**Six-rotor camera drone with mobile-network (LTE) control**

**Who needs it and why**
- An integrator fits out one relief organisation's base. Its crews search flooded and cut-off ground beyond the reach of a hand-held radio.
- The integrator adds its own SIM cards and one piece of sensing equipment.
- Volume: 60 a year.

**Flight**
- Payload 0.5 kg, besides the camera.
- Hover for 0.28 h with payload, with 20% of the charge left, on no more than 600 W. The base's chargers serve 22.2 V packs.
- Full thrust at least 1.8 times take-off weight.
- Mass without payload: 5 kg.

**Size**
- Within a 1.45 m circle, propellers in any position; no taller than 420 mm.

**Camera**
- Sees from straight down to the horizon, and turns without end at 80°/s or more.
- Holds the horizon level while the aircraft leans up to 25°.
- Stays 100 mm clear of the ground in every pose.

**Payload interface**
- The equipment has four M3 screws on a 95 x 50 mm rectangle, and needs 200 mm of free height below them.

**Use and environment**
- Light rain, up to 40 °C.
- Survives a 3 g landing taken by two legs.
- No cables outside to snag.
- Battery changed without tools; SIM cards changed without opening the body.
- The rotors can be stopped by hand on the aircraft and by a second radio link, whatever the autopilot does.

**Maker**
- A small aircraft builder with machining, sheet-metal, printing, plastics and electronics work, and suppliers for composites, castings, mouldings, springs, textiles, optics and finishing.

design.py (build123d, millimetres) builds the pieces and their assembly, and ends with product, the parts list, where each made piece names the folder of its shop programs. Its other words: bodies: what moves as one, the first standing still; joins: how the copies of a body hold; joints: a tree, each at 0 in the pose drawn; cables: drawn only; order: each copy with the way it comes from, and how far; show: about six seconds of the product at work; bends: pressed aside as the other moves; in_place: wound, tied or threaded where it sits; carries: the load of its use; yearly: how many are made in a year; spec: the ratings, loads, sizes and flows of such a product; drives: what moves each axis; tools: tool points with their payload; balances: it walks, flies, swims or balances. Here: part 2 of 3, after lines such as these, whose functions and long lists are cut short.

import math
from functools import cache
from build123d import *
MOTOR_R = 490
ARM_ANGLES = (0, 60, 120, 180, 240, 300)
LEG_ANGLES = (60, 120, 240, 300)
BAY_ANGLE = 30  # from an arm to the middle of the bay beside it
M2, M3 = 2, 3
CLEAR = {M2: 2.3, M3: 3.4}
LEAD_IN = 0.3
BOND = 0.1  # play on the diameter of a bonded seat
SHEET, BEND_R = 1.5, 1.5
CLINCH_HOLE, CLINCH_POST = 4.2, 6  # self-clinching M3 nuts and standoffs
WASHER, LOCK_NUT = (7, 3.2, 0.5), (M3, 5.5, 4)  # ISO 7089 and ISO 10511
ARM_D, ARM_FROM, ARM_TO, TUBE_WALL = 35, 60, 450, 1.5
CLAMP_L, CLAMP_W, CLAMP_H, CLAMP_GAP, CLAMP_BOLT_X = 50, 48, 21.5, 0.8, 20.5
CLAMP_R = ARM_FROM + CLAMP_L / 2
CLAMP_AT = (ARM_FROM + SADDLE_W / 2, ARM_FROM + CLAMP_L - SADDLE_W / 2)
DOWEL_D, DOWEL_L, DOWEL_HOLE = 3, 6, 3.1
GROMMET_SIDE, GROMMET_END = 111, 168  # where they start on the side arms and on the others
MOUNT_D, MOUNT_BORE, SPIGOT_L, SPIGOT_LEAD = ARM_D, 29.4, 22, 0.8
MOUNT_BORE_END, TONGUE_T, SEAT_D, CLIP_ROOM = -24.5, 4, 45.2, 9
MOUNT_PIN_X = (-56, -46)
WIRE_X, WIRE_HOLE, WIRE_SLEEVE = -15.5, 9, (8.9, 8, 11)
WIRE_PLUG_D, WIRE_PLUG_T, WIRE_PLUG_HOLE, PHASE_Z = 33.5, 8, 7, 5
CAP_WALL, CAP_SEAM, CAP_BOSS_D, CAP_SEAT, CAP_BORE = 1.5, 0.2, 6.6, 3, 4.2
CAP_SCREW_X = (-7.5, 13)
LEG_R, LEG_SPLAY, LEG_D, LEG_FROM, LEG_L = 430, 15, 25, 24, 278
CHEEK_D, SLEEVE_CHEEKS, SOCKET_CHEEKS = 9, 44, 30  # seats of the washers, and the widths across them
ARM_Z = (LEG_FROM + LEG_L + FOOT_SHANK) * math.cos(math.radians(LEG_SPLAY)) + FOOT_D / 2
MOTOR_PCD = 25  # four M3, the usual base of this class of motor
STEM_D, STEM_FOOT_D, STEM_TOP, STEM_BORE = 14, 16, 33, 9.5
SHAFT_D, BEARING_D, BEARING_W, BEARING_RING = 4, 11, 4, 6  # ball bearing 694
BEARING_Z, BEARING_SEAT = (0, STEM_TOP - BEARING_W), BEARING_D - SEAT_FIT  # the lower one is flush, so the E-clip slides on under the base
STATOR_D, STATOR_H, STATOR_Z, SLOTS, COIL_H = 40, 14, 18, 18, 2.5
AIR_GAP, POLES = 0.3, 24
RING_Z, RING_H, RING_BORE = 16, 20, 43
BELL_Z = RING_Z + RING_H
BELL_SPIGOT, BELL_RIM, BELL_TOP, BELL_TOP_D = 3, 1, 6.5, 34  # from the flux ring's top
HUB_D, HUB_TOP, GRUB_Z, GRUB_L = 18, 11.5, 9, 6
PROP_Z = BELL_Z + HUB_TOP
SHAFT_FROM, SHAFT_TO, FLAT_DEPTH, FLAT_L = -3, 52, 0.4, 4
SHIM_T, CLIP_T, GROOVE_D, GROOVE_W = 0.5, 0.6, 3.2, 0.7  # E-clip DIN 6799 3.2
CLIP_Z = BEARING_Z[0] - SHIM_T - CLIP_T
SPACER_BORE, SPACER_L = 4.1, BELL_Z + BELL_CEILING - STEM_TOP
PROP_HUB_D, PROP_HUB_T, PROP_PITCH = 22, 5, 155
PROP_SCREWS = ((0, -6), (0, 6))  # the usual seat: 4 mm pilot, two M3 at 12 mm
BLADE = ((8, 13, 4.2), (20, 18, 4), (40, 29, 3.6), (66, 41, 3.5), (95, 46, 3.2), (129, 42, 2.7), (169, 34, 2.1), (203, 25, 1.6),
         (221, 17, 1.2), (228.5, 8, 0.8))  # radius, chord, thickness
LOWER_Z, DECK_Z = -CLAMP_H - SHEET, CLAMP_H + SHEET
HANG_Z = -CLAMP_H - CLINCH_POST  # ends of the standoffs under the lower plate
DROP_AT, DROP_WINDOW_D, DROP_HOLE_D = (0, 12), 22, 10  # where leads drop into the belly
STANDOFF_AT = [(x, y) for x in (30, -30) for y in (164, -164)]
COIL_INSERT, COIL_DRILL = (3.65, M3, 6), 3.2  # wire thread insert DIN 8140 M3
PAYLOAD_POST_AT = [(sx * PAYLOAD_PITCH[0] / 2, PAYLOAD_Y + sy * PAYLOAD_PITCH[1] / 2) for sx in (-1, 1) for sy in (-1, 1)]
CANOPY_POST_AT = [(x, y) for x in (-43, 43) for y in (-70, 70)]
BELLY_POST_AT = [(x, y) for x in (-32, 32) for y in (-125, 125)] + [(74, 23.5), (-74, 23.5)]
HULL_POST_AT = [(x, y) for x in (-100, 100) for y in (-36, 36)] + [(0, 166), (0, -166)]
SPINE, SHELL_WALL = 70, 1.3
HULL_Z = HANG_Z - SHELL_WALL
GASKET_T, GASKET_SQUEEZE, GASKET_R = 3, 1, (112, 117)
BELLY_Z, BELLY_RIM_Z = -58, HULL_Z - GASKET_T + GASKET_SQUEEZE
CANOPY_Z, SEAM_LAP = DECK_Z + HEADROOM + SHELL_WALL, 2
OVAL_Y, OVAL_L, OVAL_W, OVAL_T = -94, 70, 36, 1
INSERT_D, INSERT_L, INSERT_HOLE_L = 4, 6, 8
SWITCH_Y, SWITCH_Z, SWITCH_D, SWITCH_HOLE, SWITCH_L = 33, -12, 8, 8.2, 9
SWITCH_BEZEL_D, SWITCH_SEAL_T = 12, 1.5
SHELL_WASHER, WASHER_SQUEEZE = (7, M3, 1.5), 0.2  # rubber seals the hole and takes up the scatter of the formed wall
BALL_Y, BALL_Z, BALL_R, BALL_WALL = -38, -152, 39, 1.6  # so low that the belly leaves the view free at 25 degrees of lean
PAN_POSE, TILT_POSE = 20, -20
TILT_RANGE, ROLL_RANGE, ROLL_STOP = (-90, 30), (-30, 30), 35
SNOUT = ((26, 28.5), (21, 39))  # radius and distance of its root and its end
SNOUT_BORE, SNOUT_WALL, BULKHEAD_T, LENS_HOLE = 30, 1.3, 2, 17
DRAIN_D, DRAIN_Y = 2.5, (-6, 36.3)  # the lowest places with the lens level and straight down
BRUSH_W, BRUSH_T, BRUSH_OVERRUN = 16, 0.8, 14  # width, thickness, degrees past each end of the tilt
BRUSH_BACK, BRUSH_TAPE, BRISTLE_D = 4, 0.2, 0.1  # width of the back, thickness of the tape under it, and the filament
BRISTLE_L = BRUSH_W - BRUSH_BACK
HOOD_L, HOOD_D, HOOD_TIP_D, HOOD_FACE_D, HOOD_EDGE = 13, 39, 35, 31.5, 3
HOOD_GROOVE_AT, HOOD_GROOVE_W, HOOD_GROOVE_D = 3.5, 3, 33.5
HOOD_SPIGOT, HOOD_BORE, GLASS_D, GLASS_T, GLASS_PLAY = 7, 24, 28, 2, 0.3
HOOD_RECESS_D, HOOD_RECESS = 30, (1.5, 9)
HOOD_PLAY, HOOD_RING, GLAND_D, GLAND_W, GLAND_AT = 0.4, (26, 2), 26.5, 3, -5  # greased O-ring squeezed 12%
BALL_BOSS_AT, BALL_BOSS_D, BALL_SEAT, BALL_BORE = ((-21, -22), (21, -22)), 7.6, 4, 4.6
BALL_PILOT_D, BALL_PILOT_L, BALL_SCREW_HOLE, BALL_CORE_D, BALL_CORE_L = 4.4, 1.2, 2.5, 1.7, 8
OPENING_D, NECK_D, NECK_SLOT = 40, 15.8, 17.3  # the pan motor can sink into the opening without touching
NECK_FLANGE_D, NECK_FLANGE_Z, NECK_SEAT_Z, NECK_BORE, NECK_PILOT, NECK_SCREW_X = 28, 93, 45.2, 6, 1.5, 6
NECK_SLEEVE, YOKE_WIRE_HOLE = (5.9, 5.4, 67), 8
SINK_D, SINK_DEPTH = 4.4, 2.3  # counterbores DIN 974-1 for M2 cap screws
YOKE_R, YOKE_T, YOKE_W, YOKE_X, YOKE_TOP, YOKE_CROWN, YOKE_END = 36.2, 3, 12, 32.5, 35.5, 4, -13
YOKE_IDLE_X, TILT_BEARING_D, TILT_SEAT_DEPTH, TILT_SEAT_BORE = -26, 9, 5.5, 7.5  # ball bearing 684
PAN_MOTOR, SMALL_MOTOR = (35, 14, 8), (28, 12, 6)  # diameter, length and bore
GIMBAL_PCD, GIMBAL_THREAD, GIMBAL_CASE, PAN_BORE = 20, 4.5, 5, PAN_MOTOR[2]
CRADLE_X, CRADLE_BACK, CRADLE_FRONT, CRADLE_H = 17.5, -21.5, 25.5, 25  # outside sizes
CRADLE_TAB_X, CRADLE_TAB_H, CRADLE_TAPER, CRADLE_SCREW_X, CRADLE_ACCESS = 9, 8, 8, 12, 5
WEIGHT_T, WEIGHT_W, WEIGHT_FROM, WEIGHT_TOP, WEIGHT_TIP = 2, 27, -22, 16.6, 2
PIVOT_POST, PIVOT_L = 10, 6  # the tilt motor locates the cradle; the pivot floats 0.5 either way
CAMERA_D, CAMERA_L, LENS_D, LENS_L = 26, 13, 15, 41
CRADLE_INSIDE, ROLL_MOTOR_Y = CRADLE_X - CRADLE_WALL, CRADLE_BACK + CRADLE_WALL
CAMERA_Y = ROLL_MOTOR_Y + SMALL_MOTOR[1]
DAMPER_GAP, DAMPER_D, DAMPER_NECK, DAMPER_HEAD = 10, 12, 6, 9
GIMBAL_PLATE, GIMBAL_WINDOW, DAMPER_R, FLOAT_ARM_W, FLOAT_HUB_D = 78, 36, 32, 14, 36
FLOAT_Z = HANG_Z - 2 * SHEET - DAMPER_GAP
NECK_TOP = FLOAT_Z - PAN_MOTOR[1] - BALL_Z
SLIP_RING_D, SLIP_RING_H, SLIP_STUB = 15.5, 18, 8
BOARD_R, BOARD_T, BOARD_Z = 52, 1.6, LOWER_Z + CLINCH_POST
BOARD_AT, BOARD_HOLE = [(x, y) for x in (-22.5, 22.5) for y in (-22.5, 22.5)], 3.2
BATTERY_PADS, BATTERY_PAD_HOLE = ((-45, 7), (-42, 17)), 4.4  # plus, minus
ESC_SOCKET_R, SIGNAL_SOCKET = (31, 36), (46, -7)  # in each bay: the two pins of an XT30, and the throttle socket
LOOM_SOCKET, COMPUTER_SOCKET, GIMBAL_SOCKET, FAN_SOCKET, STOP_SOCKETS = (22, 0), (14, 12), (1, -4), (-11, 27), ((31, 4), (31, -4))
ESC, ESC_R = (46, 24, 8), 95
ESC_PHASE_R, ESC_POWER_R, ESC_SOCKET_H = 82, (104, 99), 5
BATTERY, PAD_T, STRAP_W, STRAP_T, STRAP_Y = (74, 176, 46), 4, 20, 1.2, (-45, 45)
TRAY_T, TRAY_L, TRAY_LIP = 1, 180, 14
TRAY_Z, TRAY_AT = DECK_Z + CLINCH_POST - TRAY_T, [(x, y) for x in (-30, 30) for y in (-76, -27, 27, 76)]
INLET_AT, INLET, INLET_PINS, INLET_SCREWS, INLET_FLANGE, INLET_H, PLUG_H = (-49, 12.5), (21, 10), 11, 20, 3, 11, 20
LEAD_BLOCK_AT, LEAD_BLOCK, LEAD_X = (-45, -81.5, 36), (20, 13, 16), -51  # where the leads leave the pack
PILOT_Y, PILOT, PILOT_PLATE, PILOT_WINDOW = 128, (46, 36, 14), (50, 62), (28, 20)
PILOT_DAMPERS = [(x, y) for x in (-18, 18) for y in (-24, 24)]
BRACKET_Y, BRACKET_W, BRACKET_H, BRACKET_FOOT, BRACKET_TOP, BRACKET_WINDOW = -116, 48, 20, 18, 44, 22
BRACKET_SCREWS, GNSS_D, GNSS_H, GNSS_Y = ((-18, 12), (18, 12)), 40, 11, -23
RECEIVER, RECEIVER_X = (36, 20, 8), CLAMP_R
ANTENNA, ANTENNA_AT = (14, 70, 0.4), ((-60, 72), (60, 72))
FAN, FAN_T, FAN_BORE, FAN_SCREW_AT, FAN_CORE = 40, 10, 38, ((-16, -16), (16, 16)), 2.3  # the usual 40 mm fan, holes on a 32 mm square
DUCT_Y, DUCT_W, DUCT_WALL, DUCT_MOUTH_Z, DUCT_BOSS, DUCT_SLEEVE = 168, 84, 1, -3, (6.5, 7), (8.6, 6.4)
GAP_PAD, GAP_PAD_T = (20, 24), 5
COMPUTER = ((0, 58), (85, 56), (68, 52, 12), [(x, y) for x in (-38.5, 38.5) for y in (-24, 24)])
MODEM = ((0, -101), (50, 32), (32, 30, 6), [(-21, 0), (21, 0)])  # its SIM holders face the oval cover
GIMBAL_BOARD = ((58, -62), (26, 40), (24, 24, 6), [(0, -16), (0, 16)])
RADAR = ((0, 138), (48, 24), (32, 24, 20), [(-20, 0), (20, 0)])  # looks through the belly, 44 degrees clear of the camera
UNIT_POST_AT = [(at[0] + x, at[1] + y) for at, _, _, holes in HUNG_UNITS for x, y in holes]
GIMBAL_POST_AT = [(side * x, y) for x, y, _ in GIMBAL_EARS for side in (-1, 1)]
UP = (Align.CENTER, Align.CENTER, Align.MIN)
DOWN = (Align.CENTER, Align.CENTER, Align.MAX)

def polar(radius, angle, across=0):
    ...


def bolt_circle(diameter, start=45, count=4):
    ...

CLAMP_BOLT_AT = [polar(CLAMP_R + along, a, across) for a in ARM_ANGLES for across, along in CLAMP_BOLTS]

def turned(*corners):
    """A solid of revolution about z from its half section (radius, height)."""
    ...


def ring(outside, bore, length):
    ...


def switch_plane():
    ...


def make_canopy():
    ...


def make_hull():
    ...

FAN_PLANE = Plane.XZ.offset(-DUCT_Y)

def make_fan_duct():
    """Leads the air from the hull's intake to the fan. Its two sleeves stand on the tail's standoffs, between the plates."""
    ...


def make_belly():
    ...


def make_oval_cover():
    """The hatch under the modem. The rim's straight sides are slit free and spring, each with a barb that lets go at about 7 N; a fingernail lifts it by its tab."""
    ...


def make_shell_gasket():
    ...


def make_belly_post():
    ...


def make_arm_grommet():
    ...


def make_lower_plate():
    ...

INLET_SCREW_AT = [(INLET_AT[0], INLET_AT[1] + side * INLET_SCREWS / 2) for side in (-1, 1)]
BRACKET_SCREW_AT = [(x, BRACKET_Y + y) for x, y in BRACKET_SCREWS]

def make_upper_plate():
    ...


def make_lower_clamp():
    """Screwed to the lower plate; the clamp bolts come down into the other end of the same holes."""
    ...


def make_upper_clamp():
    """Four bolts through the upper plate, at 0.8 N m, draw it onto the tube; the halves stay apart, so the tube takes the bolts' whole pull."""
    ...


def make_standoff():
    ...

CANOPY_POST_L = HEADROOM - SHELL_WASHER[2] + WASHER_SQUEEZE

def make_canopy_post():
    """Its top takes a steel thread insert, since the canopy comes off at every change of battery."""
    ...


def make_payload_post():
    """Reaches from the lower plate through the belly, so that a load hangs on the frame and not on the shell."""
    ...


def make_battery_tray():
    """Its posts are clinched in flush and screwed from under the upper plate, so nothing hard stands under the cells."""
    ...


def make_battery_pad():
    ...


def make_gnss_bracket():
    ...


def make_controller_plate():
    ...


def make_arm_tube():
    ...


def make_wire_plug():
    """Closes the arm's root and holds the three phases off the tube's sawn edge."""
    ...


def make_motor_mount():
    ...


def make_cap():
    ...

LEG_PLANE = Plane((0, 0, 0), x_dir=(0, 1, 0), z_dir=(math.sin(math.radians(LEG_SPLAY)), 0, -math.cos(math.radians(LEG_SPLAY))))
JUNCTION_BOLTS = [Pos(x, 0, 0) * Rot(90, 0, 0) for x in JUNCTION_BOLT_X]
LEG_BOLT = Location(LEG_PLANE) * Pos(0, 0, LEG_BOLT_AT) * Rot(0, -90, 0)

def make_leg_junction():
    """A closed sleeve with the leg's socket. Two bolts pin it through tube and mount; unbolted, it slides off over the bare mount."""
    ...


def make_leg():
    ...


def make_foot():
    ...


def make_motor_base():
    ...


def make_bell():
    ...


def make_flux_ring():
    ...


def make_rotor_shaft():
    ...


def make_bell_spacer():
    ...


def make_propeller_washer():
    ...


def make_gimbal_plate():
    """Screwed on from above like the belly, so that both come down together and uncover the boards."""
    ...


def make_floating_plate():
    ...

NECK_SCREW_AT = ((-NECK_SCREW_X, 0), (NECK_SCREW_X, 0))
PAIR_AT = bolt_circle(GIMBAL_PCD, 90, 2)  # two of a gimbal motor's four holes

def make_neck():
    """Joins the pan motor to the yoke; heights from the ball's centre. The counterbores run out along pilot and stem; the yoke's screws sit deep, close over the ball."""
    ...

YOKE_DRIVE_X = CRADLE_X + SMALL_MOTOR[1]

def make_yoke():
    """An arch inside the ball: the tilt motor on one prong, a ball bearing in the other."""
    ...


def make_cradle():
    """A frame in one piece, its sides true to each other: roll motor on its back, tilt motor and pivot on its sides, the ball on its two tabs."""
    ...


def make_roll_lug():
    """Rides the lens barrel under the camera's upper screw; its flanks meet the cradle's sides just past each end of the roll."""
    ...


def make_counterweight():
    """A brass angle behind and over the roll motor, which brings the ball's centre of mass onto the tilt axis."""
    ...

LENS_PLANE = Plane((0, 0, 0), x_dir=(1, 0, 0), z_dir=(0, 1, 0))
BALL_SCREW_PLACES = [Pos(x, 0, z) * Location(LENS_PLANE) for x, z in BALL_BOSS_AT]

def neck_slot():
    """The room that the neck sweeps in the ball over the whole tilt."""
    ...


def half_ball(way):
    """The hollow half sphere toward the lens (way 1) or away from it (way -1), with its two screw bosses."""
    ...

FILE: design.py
def make_ball_front():
    """The snout is hollow round the hood's cup: a gutter with a drain, which keeps water off the window when the lens looks down."""
    (root_r, root_y), (tip_r, tip_y), wall = *SNOUT, SNOUT_WALL
    with BuildPart() as front:
        add(half_ball(1))
        with Locations(LENS_PLANE):
            add(turned((0, root_y), *SNOUT, (0, tip_y + 1)))
            add(turned((0, root_y - wall), (root_r - wall / 2, root_y - wall), (tip_r - wall / 2, tip_y - wall), (0, tip_y - wall)), mode=Mode.SUBTRACT)
        with Locations(LENS_PLANE.offset(CRADLE_FRONT)):
            Cylinder(SNOUT_BORE / 2 + wall, tip_y - CRADLE_FRONT, align=UP)
            Hole(LENS_HOLE / 2)
        with Locations((0, DRAIN_Y[1], -SNOUT_BORE / 2 - 2 * wall)):
            Cylinder(DRAIN_D / 2, BALL_R, align=DOWN, mode=Mode.SUBTRACT)
        with Locations(LENS_PLANE.offset(CRADLE_FRONT + BULKHEAD_T)):
            Cylinder(SNOUT_BORE / 2, BALL_R, align=UP, mode=Mode.SUBTRACT)
            with Locations((-CRADLE_SCREW_X, 0), (CRADLE_SCREW_X, 0)):
                Hole(CLEAR[M2] / 2)
        split(bisect_by=LENS_PLANE.offset(tip_y), keep=Keep.BOTTOM)
        with Locations(LENS_PLANE.offset(tip_y)):
            Cone(SNOUT_BORE / 2, SNOUT_BORE / 2 + SPIGOT_LEAD, 2 * SPIGOT_LEAD, align=DOWN, mode=Mode.SUBTRACT)
        add(neck_slot(), mode=Mode.SUBTRACT)
        with Locations(*BALL_SCREW_PLACES):
            Hole(BALL_SCREW_HOLE / 2)
            Cylinder(BALL_BORE / 2, BALL_PILOT_L + LEAD_IN, align=UP, mode=Mode.SUBTRACT)
            with Locations((0, 0, BALL_SEAT)):
                Cylinder(BALL_BORE / 2, BALL_R, align=UP, mode=Mode.SUBTRACT)
    return front.part


def make_ball_rear():
    with BuildPart() as rear:
        add(half_ball(-1))
        add(neck_slot(), mode=Mode.SUBTRACT)
        with Locations(*BALL_SCREW_PLACES):
            Cone(BALL_PILOT_D / 2, BALL_PILOT_D / 2 - LEAD_IN, BALL_PILOT_L, align=UP)
            Hole(BALL_CORE_D / 2, BALL_CORE_L)
        with Locations((0, DRAIN_Y[0], 0)):
            Cylinder(DRAIN_D / 2, 2 * BALL_R, align=DOWN, mode=Mode.SUBTRACT)
    return rear.part


def make_lens_hood():
    """Its O-ring grips and seals in the snout; it pulls out by hand and uncovers the bulkhead's screws."""
    spigot, seat, c = (SNOUT_BORE - HOOD_PLAY) / 2, (GLASS_D + GLASS_PLAY) / 2, LEAD_IN
    with BuildPart() as hood:
        with BuildSketch(Plane.XZ):
            Polygon((HOOD_BORE / 2, -HOOD_SPIGOT), (spigot - c, -HOOD_SPIGOT), (spigot, c - HOOD_SPIGOT), (spigot, 0), (HOOD_D / 2, 0),
                    (HOOD_TIP_D / 2, HOOD_L - HOOD_EDGE), (HOOD_FACE_D / 2, HOOD_L), (seat, HOOD_L), (seat, HOOD_L - GLASS_T),
                    (HOOD_BORE / 2, HOOD_L - GLASS_T), align=None)
        revolve(axis=Axis.Z)
        with Locations((0, 0, HOOD_GROOVE_AT)):
            add(ring(2 * HOOD_D, HOOD_GROOVE_D, HOOD_GROOVE_W), mode=Mode.SUBTRACT)
        with Locations((0, 0, GLAND_AT)):
            add(ring(2 * HOOD_D, GLAND_D, GLAND_W), mode=Mode.SUBTRACT)
        with Locations((0, 0, HOOD_RECESS[0])):
            Cylinder(HOOD_RECESS_D / 2, HOOD_RECESS[1] - HOOD_RECESS[0], align=UP, mode=Mode.SUBTRACT)
    return hood.part


# ================================================================ bought units
def make_stator():
    with BuildPart() as stator:
        Cylinder(10, STATOR_H, align=UP)
        with PolarLocations(15, SLOTS):
            Box(11, 2, STATOR_H, align=UP)
            with Locations((4.5, 0)):
                Box(1.4, 5.4, STATOR_H, align=UP)
        Cylinder(STATOR_D / 2, STATOR_H, align=UP, mode=Mode.INTERSECT)
        with BuildSketch(Plane.XY.offset(-COIL_H)):
            with PolarLocations(14.5, SLOTS):
                Polygon((-3.8, -1.6), (3.8, -2.9), (3.8, 2.9), (-3.8, 1.6), align=None)
        extrude(amount=STATOR_H + 2 * COIL_H)
        Hole((STEM_D + BOND / 2) / 2)
    return stator.part


def make_magnet_ring():
    with BuildPart() as magnets:
        add(ring(RING_BORE - BOND / 2, STATOR_D + 2 * AIR_GAP, BELL_Z - BELL_SPIGOT - STATOR_Z))
        with PolarLocations(STATOR_D / 2 + AIR_GAP, POLES):
            Box(1.2, 0.8, RING_H, align=UP, mode=Mode.SUBTRACT)
    return magnets.part


def make_propeller(hand):
    """Two cambered blades of constant pitch; hand 1 lifts when it turns anticlockwise, seen from above."""
    sections = []
    for radius, chord, thick in BLADE:
        grown = min((radius - BLADE[0][0]) / 45, 1)
        twist, camber = grown * math.degrees(math.atan(PROP_PITCH / (2 * math.pi * radius))), 0.04 * grown * chord
        points = []
        for angle in range(-170, 171, 20):
            along, across = polar(1, angle)
            x, z = polar(along * chord / 2, twist, camber * (1 - along ** 2) + across * thick / 2 * (1 + 0.35 * grown * along))
            points.append(Vector(-hand * x, radius, PROP_HUB_T / 2 + z))
        sections.append(Face(Wire([Edge.make_spline(points, parameters=list(range(len(points)))), Edge.make_line(points[-1], points[0])])))
    with BuildPart() as propeller:
        loft(sections)
        add(propeller.part.rotate(Axis.Z, 180))
        Cylinder(PROP_HUB_D / 2, PROP_HUB_T, align=UP)
        Hole(SPACER_BORE / 2)
        with Locations(*PROP_SCREWS):
            Hole(DOWEL_HOLE / 2)
    return propeller.part


def make_gimbal_stator(diameter, length, bore):
    with BuildPart() as stator:
        Cylinder(diameter / 2, GIMBAL_CASE, align=UP)
        Cylinder(bore / 2 + 3, length - 2, align=UP)
        Hole(bore / 2 + 1.02)
        with Locations(*bolt_circle(GIMBAL_PCD)):
            Hole(M2 / 2, GIMBAL_THREAD)
    return stator.part


def make_gimbal_rotor(diameter, length, bore):
    shaft, hub = bore / 2 + 1, bore / 2 + 3.03
    with BuildPart() as rotor:
        add(turned((bore / 2, 0.5), (shaft, 0.5), (shaft, length - 1.95), (hub, length - 1.95), (hub, GIMBAL_CASE + 0.4),
                   (diameter / 2, GIMBAL_CASE + 0.4), (diameter / 2, length - 0.5), (diameter / 2 - 0.5, length), (bore / 2, length)))
        with Locations(*[(x, y, length) for x, y in bolt_circle(GIMBAL_PCD, 0)]):
            Hole(M2 / 2, GIMBAL_THREAD)
    return rotor.part


def make_slip_ring():
    with BuildPart() as capsule_case:
        Cylinder(13, SHEET, align=UP)
        Cylinder(SLIP_RING_D / 2, SLIP_RING_H, align=UP)
        Cylinder(PAN_BORE / 2, SLIP_RING_H - 2, align=UP, mode=Mode.SUBTRACT)
        with Locations(*bolt_circle(GIMBAL_PCD)):
            Hole(CLEAR[M2] / 2)
    return capsule_case.part


def make_slip_ring_rotor():
    radius = (PAN_BORE - BOND / 2) / 2
    return turned((0, -SLIP_STUB), (radius, -SLIP_STUB), (radius, SLIP_RING_H - 2.05), (0, SLIP_RING_H - 2.05))


def make_camera():
    with BuildPart() as camera:
        Cylinder(CAMERA_D / 2, CAMERA_L, align=UP)
        Cylinder(LENS_D / 2, CAMERA_L + LENS_L, align=UP)
        with Locations((0, 0, CAMERA_L + LENS_L)):
            Cone(4, LENS_D / 2 - 1, 1.5, align=DOWN, mode=Mode.SUBTRACT)
        with Locations(*PAIR_AT):
            Hole(CLEAR[M2] / 2)
    return camera.part


def make_lens_window():
    return turned((0, 0), (GLASS_D / 2, 0), (GLASS_D / 2, GLASS_T), (0, GLASS_T))


def make_slot_brush(side):
    """One of two strips of fine bristles that meet over the neck's slot and part round the neck. Only its back is stuck on, well away from the neck, so they bend lightly."""
    first, sweep = 90 - TILT_RANGE[1] - BRUSH_OVERRUN, TILT_RANGE[1] - TILT_RANGE[0] + 2 * BRUSH_OVERRUN
    with BuildSketch() as under_bristles:
        Circle(BALL_R + BRUSH_TAPE)
        Rectangle(2 * BRISTLE_L + LEAD_IN, 4 * BALL_R, mode=Mode.INTERSECT)
    with BuildPart() as brush:
        with BuildSketch(Plane.XY.rotated((first, 0, 0))):
            Circle(BALL_R + BRUSH_T)
            Circle(BALL_R, mode=Mode.SUBTRACT)
            add(under_bristles.sketch, mode=Mode.SUBTRACT)
            with Locations((side * (BRUSH_W + LEAD_IN) / 2, BALL_R)):
                Rectangle(BRUSH_W, BALL_R, mode=Mode.INTERSECT)
        revolve(axis=Axis.X, revolution_arc=sweep)
        Cylinder(NECK_D / 2, 2 * BALL_R, rotation=(-TILT_POSE, 0, 0), align=UP, mode=Mode.SUBTRACT)
    return brush.part


def make_fan():
    with BuildPart() as fan:
        with BuildSketch():
            RectangleRounded(FAN, FAN, 3)
            Circle(FAN_BORE / 2, mode=Mode.SUBTRACT)
            Circle(FAN / 4)
            with Locations(*[(side * x, y) for x, y in FAN_SCREW_AT for side in (-1, 1)]):
                Circle(CLEAR[M3] / 2, mode=Mode.SUBTRACT)
        extrude(amount=FAN_T)
        with PolarLocations(14.5, 4, 45):
            Box(11, 2, 1.5, align=UP)
        with PolarLocations(13.5, 7):
            with Locations((0, 0, 6)):
                Box(9, 8, 0.6, rotation=(40, 0, 0))
    return fan.part


def make_damper():
    half = [(1.5, -3), (DAMPER_NECK / 2, -3), (DAMPER_HEAD / 2, -SHEET - 0.5), (DAMPER_HEAD / 2, -SHEET), (DAMPER_NECK / 2, -SHEET), (DAMPER_NECK / 2, 0), (DAMPER_HEAD / 2, 0)]
    with BuildPart() as damper:
        with BuildSketch(Plane.XZ):
            with BuildLine():
                Polyline(*half[::-1], *[(r, DAMPER_GAP - z) for r, z in half])
                ThreePointArc(half[-1], (DAMPER_D / 2, DAMPER_GAP / 2), (DAMPER_HEAD / 2, DAMPER_GAP))
            make_face()
        revolve(axis=Axis.Z)
    return damper.part


def housed_unit(size, *sockets):
    """A housing that stands on z = 0, with its sockets, each (middle, size)."""
    with BuildPart() as unit:
        with BuildSketch():
            RectangleRounded(*size[:2], 3)
        extrude(amount=size[2])
        for middle, block in sockets:
            with Locations(middle):
                Box(*block)
    return unit.part


def make_speed_controller():
    z = ESC[2] + ESC_SOCKET_H / 2
    return housed_unit(ESC, ((ESC_PHASE_R - ESC_R, 0, z), (5, 12, ESC_SOCKET_H)), ((sum(ESC_POWER_R) / 2 - ESC_R, 0, z), (10, 5, ESC_SOCKET_H)))


def make_flight_controller():
    return housed_unit(PILOT, ((PILOT[0] / 2, 0, 6), (2, 28, 5)), ((0, PILOT[1] / 2, 6), (26, 2, 5)))


def make_battery():
    return housed_unit(BATTERY, (LEAD_BLOCK_AT, LEAD_BLOCK))


def make_battery_strap():
    height = TRAY_T + PAD_T + BATTERY[2]
    with BuildPart() as strap:
        with BuildSketch(Plane.XZ):
            with Locations((0, height / 2)):
                RectangleRounded(BATTERY[0] + 2 * STRAP_T, height + 2 * STRAP_T, STRAP_T)
                Rectangle(BATTERY[0], height, mode=Mode.SUBTRACT)
        extrude(amount=STRAP_W / 2, both=True)
    return strap.part


def make_battery_socket():
    """Soldered to the board on the bench, it stands on its two leads; the upper plate comes down over it and is screwed to its ears."""
    with BuildPart() as socket:
        with BuildSketch():
            RectangleRounded(*INLET, 2)
        extrude(amount=-INLET_H)
        chamfer(socket.edges().group_by(Axis.Z)[-1], LEAD_IN)
        with BuildSketch(Plane.XY.offset(-SHEET)):
            SlotCenterToCenter(INLET_SCREWS, 8, rotation=90)
        extrude(amount=-INLET_FLANGE)
        Box(INLET[0] - 2, INLET[1] - 2, 9, align=DOWN, mode=Mode.SUBTRACT)
        with Locations((0, -INLET_SCREWS / 2), (0, INLET_SCREWS / 2)):
            Hole(M3 / 2)
    return socket.part


def make_battery_plug():
    return housed_unit((*INLET, PLUG_H), ((0, 0, -4), (INLET[0] - 2, INLET[1] - 2, 8)))


def make_gnss_receiver():
    with BuildPart() as receiver:
        Cylinder(GNSS_D / 2, GNSS_H, align=UP)
        fillet(receiver.edges().sort_by(Axis.Z)[-1], 4)
    return receiver.part


def make_hung_unit(unit):
    """A board whose shielded housing hangs under it."""
    _, board, housing, holes = unit
    with BuildPart() as part:
        with BuildSketch():
            RectangleRounded(*board, 3)
        extrude(amount=-BOARD_T)
        with Locations((0, 0, -BOARD_T)):
            Box(*housing, align=DOWN)
        with Locations(*holes):
            Hole(BOARD_HOLE / 2)
    return part.part


def make_arming_switch():
    return turned((0, -SWITCH_L), (SWITCH_D / 2, -SWITCH_L), (SWITCH_D / 2, 0), (SWITCH_BEZEL_D / 2, 0), (5.5, 1.2), (3, 1.2), (3, 2), (0, 2))


def make_power_board():
    with BuildPart() as board:
        Cylinder(BOARD_R, BOARD_T, align=UP)
        with Locations(*BOARD_AT):
            Hole(BOARD_HOLE / 2)
        with Locations(DROP_AT):
            Hole(DROP_HOLE_D / 2)
        with Locations(*BATTERY_PADS):
            Hole(BATTERY_PAD_HOLE / 2)
    return board.part


# ================================================================ standard parts
CAP_HEAD = {M2: (3.8, 2, 1.5), M3: (5.5, 3, 2.5)}  # ISO 4762: head, height, key
BUTTON_HEAD = {M3: (5.7, 1.65, 2)}  # ISO 7380
HEADS = {"ISO4762": CAP_HEAD, "ISO7380": BUTTON_HEAD}
SCREWS = {
    "Clamp bolt": ("ISO4762", M3, 30), "Clamp screw": ("ISO7380", M3, 8), "Frame screw": ("ISO7380", M3, 8), "Board screw": ("ISO7380", M3, 6),
    "Unit screw": ("ISO7380", M3, 6), "Hull screw": ("ISO7380", M3, 8), "Belly screw": ("ISO7380", M3, 6),
    "Deck screw": ("ISO7380", M3, 6), "Tray screw": ("ISO7380", M3, 6), "Post screw": ("ISO7380", M3, 8), "Leg bolt": ("ISO4762", M3, 40),
    "Motor screw": ("ISO4762", M3, 8), "Cap screw": ("ISO4762", M2, 6), "Propeller screw": ("ISO7380", M3, 12),
    "Junction bolt": ("ISO4762", M3, 50), "Gimbal screw": ("ISO7380", M3, 6), "Pan screw": ("ISO4762", M2, 6),
    "Neck screw": ("ISO4762", M2, 6), "Yoke screw": ("ISO4762", M2, 14), "Tilt screw": ("ISO4762", M2, 6),
    "Cradle screw": ("ISO4762", M2, 5), "Camera screw": ("ISO4762", M2, 16), "Bulkhead screw": ("ISO4762", M2, 6),
    "Weight screw": ("ISO4762", M2, 8), "Lug screw": ("ISO4762", M2, 18),
}


@cache
def make_screw(name):
    standard, d, length = SCREWS[name]
    head, height, key = HEADS[standard][d]
    with BuildPart() as screw:
        Cylinder(head / 2, height, align=UP)
        fillet(screw.edges().sort_by(Axis.Z)[-1], height * (0.8 if standard == "ISO7380" else 0.1))
        Cylinder(d / 2, length, align=DOWN)
        with BuildSketch(Plane.XY.offset(height)):
            RegularPolygon(key / 2, 6, major_radius=False)
        extrude(amount=-0.55 * height, mode=Mode.SUBTRACT)
    return screw.part


def make_rotor_bearing():
    """The outer ring, and the inner with its row of balls as one torus"""
    pitch_r, ball_r = (BEARING_D + SHAFT_D) / 4, 1
    with BuildPart() as outer:
        add(ring(BEARING_D, BEARING_RING + 0.1, BEARING_W))
        with Locations((0, 0, BEARING_W / 2)):
            Torus(pitch_r, ball_r + 0.04, mode=Mode.SUBTRACT)
    with BuildPart() as inner:
        add(ring(BEARING_RING, SHAFT_D, BEARING_W))
        with Locations((0, 0, BEARING_W / 2)):
            Torus(pitch_r, ball_r)
    return outer.part, inner.part


def make_nut(d, flats, height):
    with BuildPart() as nut:
        with BuildSketch():
            RegularPolygon(flats / 2, 6, major_radius=False)
            Circle(d / 2, mode=Mode.SUBTRACT)
        extrude(amount=height)
    return nut.part


def make_pin(d, length):
    return turned((0, 0), (d / 2 - LEAD_IN, 0), (d / 2, LEAD_IN), (d / 2, length - LEAD_IN), (d / 2 - LEAD_IN, length), (0, length))


def make_grub_screw():
    return turned((0, 0), (M3 / 2, 0), (M3 / 2, 0.36 - GRUB_L), (1.15, -GRUB_L), (0, -GRUB_L))


def make_clinch_nut():
    return turned((M3 / 2, -0.9), (CLINCH_HOLE / 2, -0.9), (CLINCH_HOLE / 2, 0), (3.15, 0), (3.15, 1.5), (M3 / 2, 1.5))


def make_insert():
    return turned((M3 / 2, -INSERT_L), (INSERT_D / 2, -INSERT_L), (INSERT_D / 2, 0), (M3 / 2, 0))


def make_ball_screw():
    return turned((0, -9.5), (0.2, -9.5), (1.1, -7.7), (1.1, 0), (2.1, 0), (2.1, 1.1), (1.4, 1.8), (0, 1.8))


def make_fan_screw():
    return turned((0, -16), (0.3, -16), (1.45, -13.7), (1.45, 0), (2.75, 0), (2.75, 1.4), (1.8, 2.4), (0, 2.4))


THUMB_L = 10


def make_thumb_screw():
    """DIN 464 M3; the rubber washer under the canopy grips its thread and keeps it captive."""
    return turned((0, -THUMB_L), (M3 / 2, -THUMB_L), (M3 / 2, 0), (3, 0), (3, 5), (6, 5), (6, 7.2), (5.7, 7.5), (0, 7.5))


def make_pivot_screw():
    with BuildPart() as screw:
        add(turned((0, -PIVOT_L - 5), (M3 / 2, -PIVOT_L - 5), (M3 / 2, -PIVOT_L), (SHAFT_D / 2, -PIVOT_L), (SHAFT_D / 2, 0), (2.75, 0), (2.75, 2.5), (0, 2.5)))
        with BuildSketch(Plane.XY.offset(2.5)):
            RegularPolygon(1, 6, major_radius=False)
        extrude(amount=-1.5, mode=Mode.SUBTRACT)
    return screw.part


def make_shaft_clip():
    with BuildPart() as clip:
        add(ring(7, GROOVE_D, CLIP_T))
        with Locations((3, 0)):
            Box(6, 2.7, CLIP_T, align=UP, mode=Mode.SUBTRACT)
    return clip.part


# ================================================================ places
FLIP = Rot(180, 0, 0)
HUB = Pos(0, 0, ARM_Z)
ARMS = [HUB * Rot(0, 0, a) for a in ARM_ANGLES]
BAYS = [arm * Rot(0, 0, BAY_ANGLE) for arm in ARMS]
TIPS = [arm * Pos(MOTOR_R, 0, 0) for arm in ARMS]
MOTORS = [tip * Pos(0, 0, TONGUE_T) for tip in TIPS]
KNEES = [HUB * Rot(0, 0, a) * Pos(LEG_R, 0, 0) for a in LEG_ANGLES]
LEGS = [knee * Location(LEG_PLANE) for knee in KNEES]
PLAIN_TIPS = [tip for tip, a in zip(TIPS, ARM_ANGLES) if a not in LEG_ANGLES]
KNEE_BOLTS = [(place, SLEEVE_CHEEKS) for place in JUNCTION_BOLTS] + [(LEG_BOLT, SOCKET_CHEEKS)]
HEAD_SEATS, NUT_SEATS = ([place * turn * Pos(0, 0, width / 2 + WASHER[2]) for place, width in KNEE_BOLTS] for turn in (Pos(), FLIP))
FLOAT = HUB * Pos(0, BALL_Y, FLOAT_Z)
PAN = HUB * Pos(0, BALL_Y, BALL_Z) * Rot(0, 0, PAN_POSE)
TILT = PAN * Rot(TILT_POSE, 0, 0)
LENS = TILT * Location(LENS_PLANE)
IDLER = Location(Plane.YZ.offset(TILT_SEAT_DEPTH - BEARING_W - YOKE_X))
TILT_MOTOR = Location(Plane.YZ.offset(YOKE_DRIVE_X)) * FLIP
SWITCH = HUB * Location(switch_plane())
PILOT_Z, BATTERY_Z, FLOOR_Z = DECK_Z + DAMPER_GAP + SHEET, TRAY_Z + TRAY_T + PAD_T, BELLY_Z + SHELL_WALL


def each(piece, frames, *places):
    """A copy at every place in every frame."""
    return [frame * place * piece for frame in frames for place in places or [Pos()]]


def level(points, z, turn=Pos()):
    return [Pos(x, y, z) * turn for x, y in points]


if __name__ == "__main__":
    clinch_post = ring(CLINCH_HOLE, M3, CLINCH_POST)
    bearing_outer, bearing_inner = make_rotor_bearing()
    assembly = Compound(children=[
        HUB * Pos(0, 0, LOWER_Z) * make_lower_plate(),  # Lower plate-1
        HUB * Pos(0, 0, CLAMP_H) * make_upper_plate(),  # Upper plate-1
        *each(make_lower_clamp(), ARMS, FLIP * Location(Plane.YZ.offset(CLAMP_R))),  # Lower clamp
        *each(make_upper_clamp(), ARMS, Location(Plane.YZ.offset(CLAMP_R))),  # Upper clamp
        *each(make_pin(DOWEL_D, DOWEL_L), ARMS, *[turn * Pos(CLAMP_AT[0], 0, -CLAMP_H) for turn in (Pos(), FLIP)]),  # Arm dowel
        *each(make_screw("Clamp bolt"), [HUB], *level(CLAMP_BOLT_AT, DECK_Z)),  # Clamp bolt
        *each(make_screw("Clamp screw"), [HUB], *level(CLAMP_BOLT_AT, LOWER_Z, FLIP)),  # Clamp screw
        *each(make_standoff(), [HUB], *level(STANDOFF_AT, -CLAMP_H)),  # Standoff
        *each(make_canopy_post(), [HUB], *level(CANOPY_POST_AT, DECK_Z)),  # Canopy post
        *each(ring(*COIL_INSERT), [HUB], *level(CANOPY_POST_AT, DECK_Z + CANOPY_POST_L, FLIP)),  # Thread insert
        *each(make_payload_post(), [HUB], *level(PAYLOAD_POST_AT, LOWER_Z, FLIP)),  # Payload post
        *each(make_screw("Post screw"), [HUB], *level(PAYLOAD_POST_AT, -CLAMP_H)),  # Post screw
        *each(make_screw("Frame screw"), [HUB], *level(STANDOFF_AT, LOWER_Z, FLIP), *level(STANDOFF_AT, DECK_Z), *level(CANOPY_POST_AT, CLAMP_H, FLIP)),  # Frame screw
        *each(clinch_post, [HUB], *level(HULL_POST_AT + UNIT_POST_AT, -CLAMP_H, FLIP)),  # Hanger post
        *each(clinch_post, [HUB], *level(BOARD_AT, LOWER_Z)),  # Board post
        *each(clinch_post, [HUB], *level(TRAY_AT, TRAY_Z + TRAY_T, FLIP)),  # Tray post
        *each(make_clinch_nut(), [HUB], *level(BRACKET_SCREW_AT, CLAMP_H, FLIP)),  # Deck nut

        *each(make_arm_tube(), ARMS, Pos(ARM_FROM, 0, 0)),  # Arm tube
        *each(make_arm_grommet(), [arm * Pos(GROMMET_END if a in LEG_ANGLES else GROMMET_SIDE, 0, 0) for arm, a in zip(ARMS, ARM_ANGLES)]),  # Arm grommet
        *each(make_wire_plug(), ARMS, Location(Plane.YZ.offset(ARM_FROM))),  # Wire plug
        *each(make_motor_mount(), TIPS),  # Motor mount
        *each(make_pin(DOWEL_D, ARM_D), PLAIN_TIPS, *[Pos(x, ARM_D / 2, 0) * Rot(90, 0, 0) for x in MOUNT_PIN_X]),  # Mount pin
        *each(make_cap(), TIPS),  # Cap
        *each(make_screw("Cap screw"), TIPS, *[Pos(x, 0, -CAP_SEAT) * FLIP for x in CAP_SCREW_X]),  # Cap screw
        *each(make_leg_junction(), KNEES),  # Leg junction
        *each(make_screw("Junction bolt"), KNEES, *HEAD_SEATS[:2]),  # Junction bolt
        *each(make_screw("Leg bolt"), KNEES, HEAD_SEATS[2]),  # Leg bolt
        *each(ring(*WASHER), KNEES, *[seat * FLIP for seat in HEAD_SEATS + NUT_SEATS]),  # Junction washer
        *each(make_nut(*LOCK_NUT), KNEES, *NUT_SEATS),  # Junction nut
        *each(make_leg(), LEGS, Pos(0, 0, LEG_FROM)),  # Leg
        *each(make_foot(), LEGS, Pos(0, 0, LEG_FROM + LEG_L)),  # Foot

        *each(make_motor_base(), MOTORS),  # Motor base
        *each(make_screw("Motor screw"), TIPS, *level(bolt_circle(MOTOR_PCD), 0, FLIP)),  # Motor screw
        *each(ring(*WIRE_SLEEVE), TIPS, Pos(WIRE_X, 0, 0)),  # Wire sleeve
        *each(make_stator(), MOTORS, Pos(0, 0, STATOR_Z)),  # Stator
        *each(bearing_outer, MOTORS, *[Pos(0, 0, z) for z in BEARING_Z]),  # Rotor bearing outer
        *each(bearing_inner, MOTORS, *[Pos(0, 0, z) for z in BEARING_Z]),  # Rotor bearing inner
        *each(make_rotor_shaft(), MOTORS),  # Rotor shaft
        *each(ring(BEARING_RING, SPACER_BORE, SHIM_T), MOTORS, Pos(0, 0, CLIP_Z + CLIP_T)),  # Shaft shim
        *each(make_shaft_clip(), MOTORS, Pos(0, 0, CLIP_Z)),  # Shaft clip
        *each(make_bell_spacer(), MOTORS, Pos(0, 0, STEM_TOP)),  # Bell spacer
        *each(make_bell(), MOTORS, Pos(0, 0, BELL_Z)),  # Bell
        *each(make_grub_screw(), MOTORS, Pos(SHAFT_D / 2 - FLAT_DEPTH + GRUB_L, 0, BELL_Z + GRUB_Z) * Rot(0, 90, 0)),  # Grub screw
        *each(make_flux_ring(), MOTORS, Pos(0, 0, RING_Z)),  # Flux ring
        *each(make_magnet_ring(), MOTORS, Pos(0, 0, STATOR_Z)),  # Magnet ring
        *each(make_propeller(1), MOTORS[0::2], Pos(0, 0, PROP_Z)),  # Propeller CCW
        *each(make_propeller(-1), MOTORS[1::2], Pos(0, 0, PROP_Z)),  # Propeller CW
        *each(make_propeller_washer(), MOTORS, Pos(0, 0, PROP_Z + PROP_HUB_T)),  # Propeller washer
        *each(make_screw("Propeller screw"), MOTORS, *level(PROP_SCREWS, PROP_Z + PROP_HUB_T + SHEET)),  # Propeller screw

        HUB * make_canopy(),  # Canopy-1
        *each(make_thumb_screw(), [HUB], *level(CANOPY_POST_AT, CANOPY_Z + SHELL_WASHER[2] - WASHER_SQUEEZE)),  # Canopy screw
        HUB * make_hull(),  # Hull-1
        *each(make_screw("Hull screw"), [HUB], *level(HULL_POST_AT, HULL_Z - SHELL_WASHER[2] + WASHER_SQUEEZE, FLIP)),  # Hull screw
        *each(ring(*SHELL_WASHER), [HUB], *level(HULL_POST_AT, HULL_Z, FLIP), *level(CANOPY_POST_AT, CANOPY_Z), *level(CANOPY_POST_AT, DECK_Z + CANOPY_POST_L)),  # Shell washer
        HUB * Pos(0, 0, HULL_Z - GASKET_T) * make_shell_gasket(),  # Shell gasket-1
        HUB * make_belly(),  # Belly-1

        HUB * Pos(0, OVAL_Y, BELLY_Z) * make_oval_cover(),  # Oval cover-1
        *each(make_belly_post(), [HUB], *level(BELLY_POST_AT, FLOOR_Z)),  # Belly post
        *each(make_insert(), [HUB], *level(BELLY_POST_AT, LOWER_Z)),  # Insert
        *each(make_screw("Belly screw"), [HUB], *level(BELLY_POST_AT, -CLAMP_H)),  # Belly screw

        HUB * Pos(0, 0, BOARD_Z) * make_power_board(),  # Power board-1
        *each(make_screw("Board screw"), [HUB], *level(BOARD_AT, BOARD_Z + BOARD_T)),  # Board screw
        *each(make_speed_controller(), BAYS, Pos(ESC_R, 0, -CLAMP_H)),  # Speed controller
        HUB * Pos(0, 0, TRAY_Z) * make_battery_tray(),  # Battery tray-1
        HUB * Pos(0, 0, TRAY_Z + TRAY_T) * make_battery_pad(),  # Battery pad-1
        HUB * Pos(0, 0, BATTERY_Z) * make_battery(),  # Battery-1
        *each(make_battery_strap(), [HUB], *[Pos(0, y, TRAY_Z) for y in STRAP_Y]),  # Battery strap
        HUB * Pos(*INLET_AT, DECK_Z) * make_battery_socket(),  # Battery socket-1
        HUB * Pos(*INLET_AT, DECK_Z) * make_battery_plug(),  # Battery plug-1
        HUB * Pos(0, BRACKET_Y, DECK_Z) * make_gnss_bracket(),  # GNSS bracket-1
        HUB * Pos(0, BRACKET_Y + GNSS_Y, DECK_Z + BRACKET_H) * make_gnss_receiver(),  # GNSS receiver-1
        *each(make_screw("Deck screw"), [HUB], *level(INLET_SCREW_AT, DECK_Z), *level(BRACKET_SCREW_AT, DECK_Z + TRAY_T)),  # Deck screw
        *each(make_screw("Tray screw"), [HUB], *level(TRAY_AT, CLAMP_H, FLIP)),  # Tray screw
        HUB * make_fan_duct(),  # Fan duct-1
        HUB * Location(FAN_PLANE) * make_fan(),  # Fan-1
        *each(make_fan_screw(), [HUB * Location(FAN_PLANE)], *level(FAN_SCREW_AT, FAN_T)),  # Fan screw
        *each(housed_unit((*GAP_PAD, GAP_PAD_T)), [HUB], *level((COMPUTER[0], MODEM[0]), HANG_Z)),  # Thermal pad
        *each(make_damper(), [HUB * Pos(0, PILOT_Y, 0)], *level(PILOT_DAMPERS, DECK_Z)),  # Damper
        HUB * Pos(0, PILOT_Y, DECK_Z + DAMPER_GAP) * make_controller_plate(),  # Controller plate-1
        HUB * Pos(0, PILOT_Y, PILOT_Z) * make_flight_controller(),  # Flight controller-1
        HUB * Pos(RECEIVER_X, 0, DECK_Z) * housed_unit(RECEIVER),  # Radio receiver-1
        HUB * Pos(*COMPUTER[0], HANG_Z) * make_hung_unit(COMPUTER),  # Computer-1
        HUB * Pos(*MODEM[0], HANG_Z) * make_hung_unit(MODEM),  # Modem-1
        HUB * Pos(*GIMBAL_BOARD[0], HANG_Z) * make_hung_unit(GIMBAL_BOARD),  # Gimbal controller-1
        HUB * Pos(*RADAR[0], HANG_Z) * make_hung_unit(RADAR),  # Radar altimeter-1
        *each(make_screw("Unit screw"), [HUB], *level(UNIT_POST_AT, HANG_Z - BOARD_T, FLIP)),  # Unit screw
        *each(housed_unit(ANTENNA), [HUB], *level(ANTENNA_AT, FLOOR_Z)),  # Antenna
        SWITCH * Pos(0, 0, SWITCH_SEAL_T - WASHER_SQUEEZE) * make_arming_switch(),  # Arming switch-1
        SWITCH * ring(SWITCH_BEZEL_D, SWITCH_D, SWITCH_SEAL_T),  # Switch seal-1
        SWITCH * Pos(0, 0, -SHELL_WALL) * FLIP * make_nut(SWITCH_D, 13, 4),  # Switch nut-1

        HUB * Pos(0, BALL_Y, HANG_Z - SHEET) * make_gimbal_plate(),  # Gimbal plate-1
        *each(make_screw("Gimbal screw"), [HUB], *level(GIMBAL_POST_AT, -CLAMP_H)),  # Gimbal screw
        *each(clinch_post, [HUB], *level(GIMBAL_POST_AT, HANG_Z - SHEET)),  # Gimbal post
        *each(make_damper(), [FLOAT], *level(bolt_circle(2 * DAMPER_R, 0), SHEET)),  # Damper
        FLOAT * make_floating_plate(),  # Floating plate-1
        FLOAT * FLIP * make_gimbal_stator(*PAN_MOTOR),  # Pan stator-1
        FLOAT * Rot(0, 0, PAN_POSE) * FLIP * make_gimbal_rotor(*PAN_MOTOR),  # Pan rotor-1
        FLOAT * Pos(0, 0, SHEET) * make_slip_ring(),  # Slip ring-1
        FLOAT * Pos(0, 0, SHEET) * make_slip_ring_rotor(),  # Slip ring rotor-1
        *each(make_screw("Pan screw"), [FLOAT], *level(bolt_circle(GIMBAL_PCD), 2 * SHEET)),  # Pan screw
        PAN * make_neck(),  # Neck-1
        *each(make_screw("Neck screw"), [PAN], *level(PAIR_AT, NECK_FLANGE_Z + SINK_DEPTH, FLIP)),  # Neck screw
        PAN * make_yoke(),  # Yoke-1
        *each(make_screw("Yoke screw"), [PAN], *level(NECK_SCREW_AT, NECK_SEAT_Z)),  # Yoke screw
        PAN * Pos(0, 0, NECK_TOP + 2 * NECK_PILOT) * FLIP * ring(*NECK_SLEEVE),  # Neck sleeve-1
        PAN * TILT_MOTOR * Rot(0, 0, 45) * make_gimbal_stator(*SMALL_MOTOR),  # Gimbal stator-1
        TILT * TILT_MOTOR * Rot(0, 0, 45) * make_gimbal_rotor(*SMALL_MOTOR),  # Gimbal rotor-1
        *each(make_screw("Tilt screw"), [PAN * Location(Plane.YZ)], *level(PAIR_AT, YOKE_X)),  # Tilt screw
        PAN * IDLER * ring(TILT_BEARING_D, 5.7, BEARING_W),  # Tilt bearing outer-1
        TILT * IDLER * ring(5.6, SHAFT_D, BEARING_W),  # Tilt bearing inner-1
        TILT * Location(Plane.YZ.offset(-CRADLE_INSIDE - PIVOT_POST - PIVOT_L)) * FLIP * make_pivot_screw(),  # Pivot screw-1
        TILT * Location(Plane.YZ.offset(-CRADLE_INSIDE)) * FLIP * ring(CLINCH_HOLE, M3, PIVOT_POST),  # Pivot post-1
        TILT * make_cradle(),  # Cradle-1
        *each(make_screw("Cradle screw"), [TILT * Location(Plane.YZ)], *level(bolt_circle(GIMBAL_PCD), CRADLE_INSIDE, FLIP)),  # Cradle screw
        TILT * make_counterweight(),  # Counterweight-1
        *each(make_screw("Weight screw"), [LENS], *level(bolt_circle(GIMBAL_PCD), CRADLE_BACK - WEIGHT_T, FLIP)),  # Weight screw
        LENS * Pos(0, 0, ROLL_MOTOR_Y) * make_gimbal_stator(*SMALL_MOTOR),  # Gimbal stator-2
        LENS * Pos(0, 0, ROLL_MOTOR_Y) * make_gimbal_rotor(*SMALL_MOTOR),  # Gimbal rotor-2
        LENS * Pos(0, 0, CAMERA_Y) * make_camera(),  # Camera-1
        LENS * Pos(*PAIR_AT[0], CAMERA_Y + CAMERA_L) * make_screw("Camera screw"),  # Camera screw-1
        LENS * Pos(0, 0, CAMERA_Y + CAMERA_L) * Rot(0, 0, 180) * make_roll_lug(),  # Roll lug-1
        LENS * Pos(*PAIR_AT[1], CAMERA_Y + CAMERA_L + SHEET) * make_screw("Lug screw"),  # Lug screw-1
        TILT * make_ball_front(),  # Ball front-1
        *each(make_screw("Bulkhead screw"), [LENS], *[Pos(side * CRADLE_SCREW_X, 0, CRADLE_FRONT + BULKHEAD_T) for side in (-1, 1)]),  # Bulkhead screw
        TILT * make_ball_rear(),  # Ball rear-1
        TILT * make_slot_brush(-1),  # Left brush-1
        TILT * make_slot_brush(1),  # Right brush-1
        *each(make_ball_screw(), [TILT], *[place * Pos(0, 0, BALL_SEAT) for place in BALL_SCREW_PLACES]),  # Shell screw
        LENS * Pos(0, 0, SNOUT[1][1]) * make_lens_hood(),  # Lens hood-1
        LENS * Pos(0, 0, SNOUT[1][1] + GLAND_AT + GLAND_W / 2) * Torus(sum(HOOD_RING) / 2, HOOD_RING[1] / 2),  # Hood ring-1
        LENS * Pos(0, 0, SNOUT[1][1] + HOOD_L - GLASS_T) * make_lens_window(),  # Lens window-1
    ])


# ================================================================ harness
def spot(frame, point=(0, 0, 0)):
    return list((frame * Pos(*point)).position)


def heading(frame, way):
    return list(Vector(spot(frame, way)) - frame.position)


def laid(d, corners, frame=HUB, body="frame"):
    """A lead's points and directions along straight runs; each corner is rounded to 3.2 diameters."""
    corners = [Vector(spot(frame, c)) for c in corners]
    ways = [(b - a).normalized() for a, b in zip(corners, corners[1:])]
    points = [(corners[0], ways[0])]
    for corner, before, after in zip(corners[1:], ways, ways[1:]):
        reach = 3.2 * d * math.tan(math.radians(before.get_angle(after)) / 2)
        points += [(corner - before * reach, before), (corner + after * reach, after)]
    points.append((corners[-1], ways[-1]))
    return [[body, list(p), list(way)] for p, way in points]


def lead(d, colour, *runs):
    return {"d": d, "finish": colour + " rubber", "through": [point for run in runs for point in laid(d, *run)]}


def wire(d, colour, *corners):
    return lead(d, colour, (corners,))


MAIN_WIRE, POWER_WIRE, PHASE_WIRE, LOOM, SIGNAL_WIRE, COAX = 5.5, 2.8, 2.2, 2.6, 1.8, 1.1
SIX_CORE = 2  # six of the slip ring's 30 AWG leads in a sleeve
PHASE_PITCH, BOARD_TOP, ESC_TOP = 2.4, BOARD_Z + BOARD_T, ESC[2] + ESC_SOCKET_H - CLAMP_H


def rotor_leads(arm, bay):
    """Three phases from the winding through cap, mount and tube to the speed controller; its supply and its throttle."""
    exit_x, coil_z, leads = MOTOR_R + WIRE_X, TONGUE_T + STATOR_Z - COIL_H, []
    for k, colour in enumerate(("red", "yellow", "black")):
        y = (k - 1) * PHASE_PITCH
        turn_r = 42 + y
        leads.append(lead(PHASE_WIRE, colour, ([(exit_x, y, coil_z), (exit_x, y, -8.5), (360, y, -8.5), (120, y, PHASE_Z), (turn_r, y, PHASE_Z),
                                                (*polar(turn_r, BAY_ANGLE, -y), PHASE_Z), (*polar(ESC_PHASE_R, BAY_ANGLE, -y), PHASE_Z),
                                                (*polar(ESC_PHASE_R, BAY_ANGLE, -y), ESC_TOP)], arm)))
    for start, end, z, colour in zip(ESC_SOCKET_R, ESC_POWER_R, (16, 12.5), ("black", "red")):
        leads.append(lead(POWER_WIRE, colour, ([(start, 0, BOARD_TOP), (start, 0, z), (end, 0, z), (end, 0, ESC_TOP)], bay)))
    low = ESC[2] / 2 - CLAMP_H
    leads.append(lead(SIGNAL_WIRE, "white", ([(*SIGNAL_SOCKET, BOARD_TOP), (*SIGNAL_SOCKET, -1), (62, 0, -1), (62, 0, low), (ESC_R - ESC[0] / 2, 0, low)], bay)))
    return leads


def battery_leads():
    y, block_y, leads = INLET_AT[1], LEAD_BLOCK_AT[1] + LEAD_BLOCK[1] / 2, []
    for side, pad, z, colour in zip((-1, 1), BATTERY_PADS, (72.5, 66), ("red", "black")):
        x, tail = INLET_AT[0] + side * INLET_PINS / 2, DECK_Z - INLET_H
        leads.append(wire(MAIN_WIRE, colour, (LEAD_X, block_y, z), (LEAD_X, block_y + 20, z), (x, y, z), (x, y, DECK_Z + PLUG_H)))
        leads.append(lead(MAIN_WIRE, colour, ([(x, y, tail), (x, y, tail - 0.5)],), ([(*pad, BOARD_TOP + 0.5), (*pad, BOARD_TOP)],)))
    return leads


def avionics_leads():
    side, end, z = PILOT[0] / 2 + 1, PILOT_Y + PILOT[1] / 2 + 1, PILOT_Z + 6
    switch, gnss_z, drop = Vector(switch_plane().from_local_coords((0, 0, SWITCH_SEAL_T - WASHER_SQUEEZE - SWITCH_L))), DECK_Z + BRACKET_H + 4, DROP_AT[1]
    back, front = (COMPUTER[0][1] + way * COMPUTER[2][1] / 2 for way in (-1, 1))
    modem_x, radar_y, socket_x = MODEM[2][0] / 2, RADAR[0][1], COMPUTER_SOCKET[0]
    return [
        wire(LOOM, "grey", (*LOOM_SOCKET, BOARD_TOP), (*LOOM_SOCKET, 11), (48, 0, 11), (48, 0, z), (50, 116, z), (side, 116, z)),  # flight controller loom
        wire(SIGNAL_WIRE, "black", (GNSS_D / 2, BRACKET_Y + GNSS_Y, gnss_z), (55, BRACKET_Y + GNSS_Y, gnss_z), (55, -90, z), (55, 124, z), (side, 124, z)),  # satellite receiver
        wire(SIGNAL_WIRE, "black", (RECEIVER_X, RECEIVER[1] / 2, 28), (RECEIVER_X, 25, 28), (62, 90, z), (62, 132, z), (side, 132, z)),  # backup radio
        wire(SIGNAL_WIRE, "red", tuple(switch), (101, SWITCH_Y, switch.Z), (85, 42, 9), (*polar(56, BAY_ANGLE, -5), 9), (*STOP_SOCKETS[0], 9),
             (*STOP_SOCKETS[0], BOARD_TOP)),  # arming switch
        wire(SIGNAL_WIRE, "red", (RECEIVER_X - RECEIVER[0] / 2, -5, 27), (45, -5, 27), (45, -5, 12), (*STOP_SOCKETS[1], 12), (*STOP_SOCKETS[1], BOARD_TOP)),  # radio's stop relay
        wire(SIGNAL_WIRE, "blue", (8, end, z), (8, 156, z), (46, 156, z), (46, radar_y, 28), (46, radar_y, -39), (44, 105, -39), (20, 98, -39),
             (20, front, -39)),  # computer's serial link
        wire(SIGNAL_WIRE, "blue", (-8, end, z), (-8, 156, z), (-46, 156, z), (-46, radar_y, 28), (-46, radar_y, -43), (-RADAR[2][0] / 2, radar_y, -43)),  # radar altimeter
        *[wire(SIGNAL_WIRE, colour, (socket_x, y, BOARD_TOP), (socket_x, y, 0), (1.5, y, 0), (1.5, y, low), (1.5, back, low))
          for colour, y, low in (("black", drop - 2, -36), ("red", drop + 2, -32))],  # computer's 5 V, a 20 AWG pair
        wire(SIGNAL_WIRE, "red", (*GIMBAL_SOCKET, BOARD_TOP), (*GIMBAL_SOCKET, 0), (-1.5, drop - 2, 0), (-1.5, drop - 2, -45), (62, drop - 2, -45), (66, -30, -33),
             (66, -50, -33)),  # gimbal's 12 V
        wire(SIGNAL_WIRE, "red", (*FAN_SOCKET, BOARD_TOP), (*FAN_SOCKET, 9), (-5, 45, 9), (-5, 70, 9), (-18.5, 140, 9), (-18.5, DUCT_Y - FAN_T, 9)),  # fan
        wire(LOOM, "black", (-28, back, -33), (-28, 16, -33), (-48, 4, -33), (-48, -93, -33), (-modem_x, -93, -33)),  # modem's USB
        wire(SIGNAL_WIRE, "blue", (28, back, -33), (28, 20, -33), (50, 5, -33), (50, -50, -33)),  # gimbal commands
        *[wire(COAX, "grey", (math.copysign(modem_x, x), -110, -33), (x, -110, -33), (x, -80, -52), (x, y - 30, -52), (x, y - 30, FLOOR_Z + ANTENNA[2]))
          for x, y in ANTENNA_AT],
    ]


def gimbal_leads():
    stub_z, board_x = FLOAT_Z + SHEET - SLIP_STUB - BALL_Z, GIMBAL_BOARD[0][0] - GIMBAL_BOARD[2][0] / 2
    rim, motor_x, motor_y = SMALL_MOTOR[0] / 2, YOKE_DRIVE_X - 3, ROLL_MOTOR_Y + 3

    def from_pan(radius, z, angle=-40):
        x, y = polar(radius, angle)
        return x, BALL_Y + y, z

    def along_yoke(x, y):
        """Down the neck, and under the arch toward the side that x lies on."""
        side = math.copysign(1, x)
        return [(x, y, stub_z), (x, y, 29), (side * 14, y, 29), (side * 20.5, y, 24.7)]

    return [
        wire(SIX_CORE, "black", (board_x, -68, -33), (37, -68, -33), from_pan(29, FLOAT_Z - 3), from_pan(PAN_MOTOR[0] / 2, FLOAT_Z - 3)),  # pan motor
        wire(LOOM, "grey", (board_x, -56, -33), from_pan(28, -33), from_pan(SLIP_RING_D / 2, -33)),  # slip ring: tilt, roll, the camera's supply
        wire(SIGNAL_WIRE, "blue", from_pan(SLIP_RING_D / 2, -33, 45), from_pan(28, -33, 45), (20, COMPUTER[0][1] - COMPUTER[2][1] / 2, -33)),  # slip ring: video
        lead(SIX_CORE, "black", ([*along_yoke(1.2, 0), (motor_x, 0, 17.5), (motor_x, 0, rim)], PAN, "yoke")),  # tilt motor
        lead(SIX_CORE, "black", ([*along_yoke(-0.6, -1.1), (-24, -1.1, 20), (-24, -1.1, 12), (-24, -3.5, 4)], PAN, "yoke"),
             ([(-24, -4, -4), (-24, -4, -11), (-12, motor_y, -21), (0, motor_y, -21), (0, motor_y, -rim)], TILT, "ball")),  # roll motor
        lead(SIX_CORE, "blue", ([*along_yoke(-0.6, 1.1), (-21, 1.1, 12), (-21, 3.5, 4)], PAN, "yoke"),
             ([(-21, 6.5, -2.5), (-21, 5, -13.5), (-11, 1, -23)], TILT, "ball"), ([(0, -1, -17), (0, -1, -CAMERA_D / 2)], TILT, "camera")),  # camera
    ]


# ================================================================ product
def copies(piece, count, group=0):
    """The names of one group of copies, where each arm, leg or use has that many."""
    return [f"{piece}-{group * count + k + 1}" for k in range(count)]


def propeller(k):
    return f"Propeller {('CCW', 'CW')[k % 2]}-{k // 2 + 1}"


def made(material, finish, *names):
    return {name: {"folder": name.lower().replace(" ", "_"), "material": material, "finish": finish} for name in names}


def bought(name, grams, finish="black plastic", **more):
    return {"bought": name, "grams": grams, "finish": finish, **more}


def m3_thread(male, start, end, y=0, d=M3):
    return {"male": male, "d": d, "pitch": 0.5, "from": [0, y, start], "to": [0, y, end]}


def gimbal_threads(start, z, way):
    return [{"male": False, "d": M2, "pitch": 0.4, "from": [x, y, z], "to": [x, y, z + way * GIMBAL_THREAD]} for x, y in bolt_circle(GIMBAL_PCD, start)]


def put(names, way=None, travel=60):
    step = {"put": [names] if isinstance(names, str) else names}
    return {**step, "from": way, "travel": travel} if way else step


ABOVE, BELOW = [0, 0, 1], [0, 0, -1]
AHEAD, BEHIND = heading(TILT, (0, 1, 0)), heading(TILT, (0, -1, 0))
DRIVE_SIDE, IDLE_SIDE = heading(PAN, (1, 0, 0)), heading(PAN, (-1, 0, 0))
SIX, LEG_ARMS = range(len(ARM_ANGLES)), [ARM_ANGLES.index(a) for a in LEG_ANGLES]
PLAIN_ARMS = [k for k in SIX if k not in LEG_ARMS]
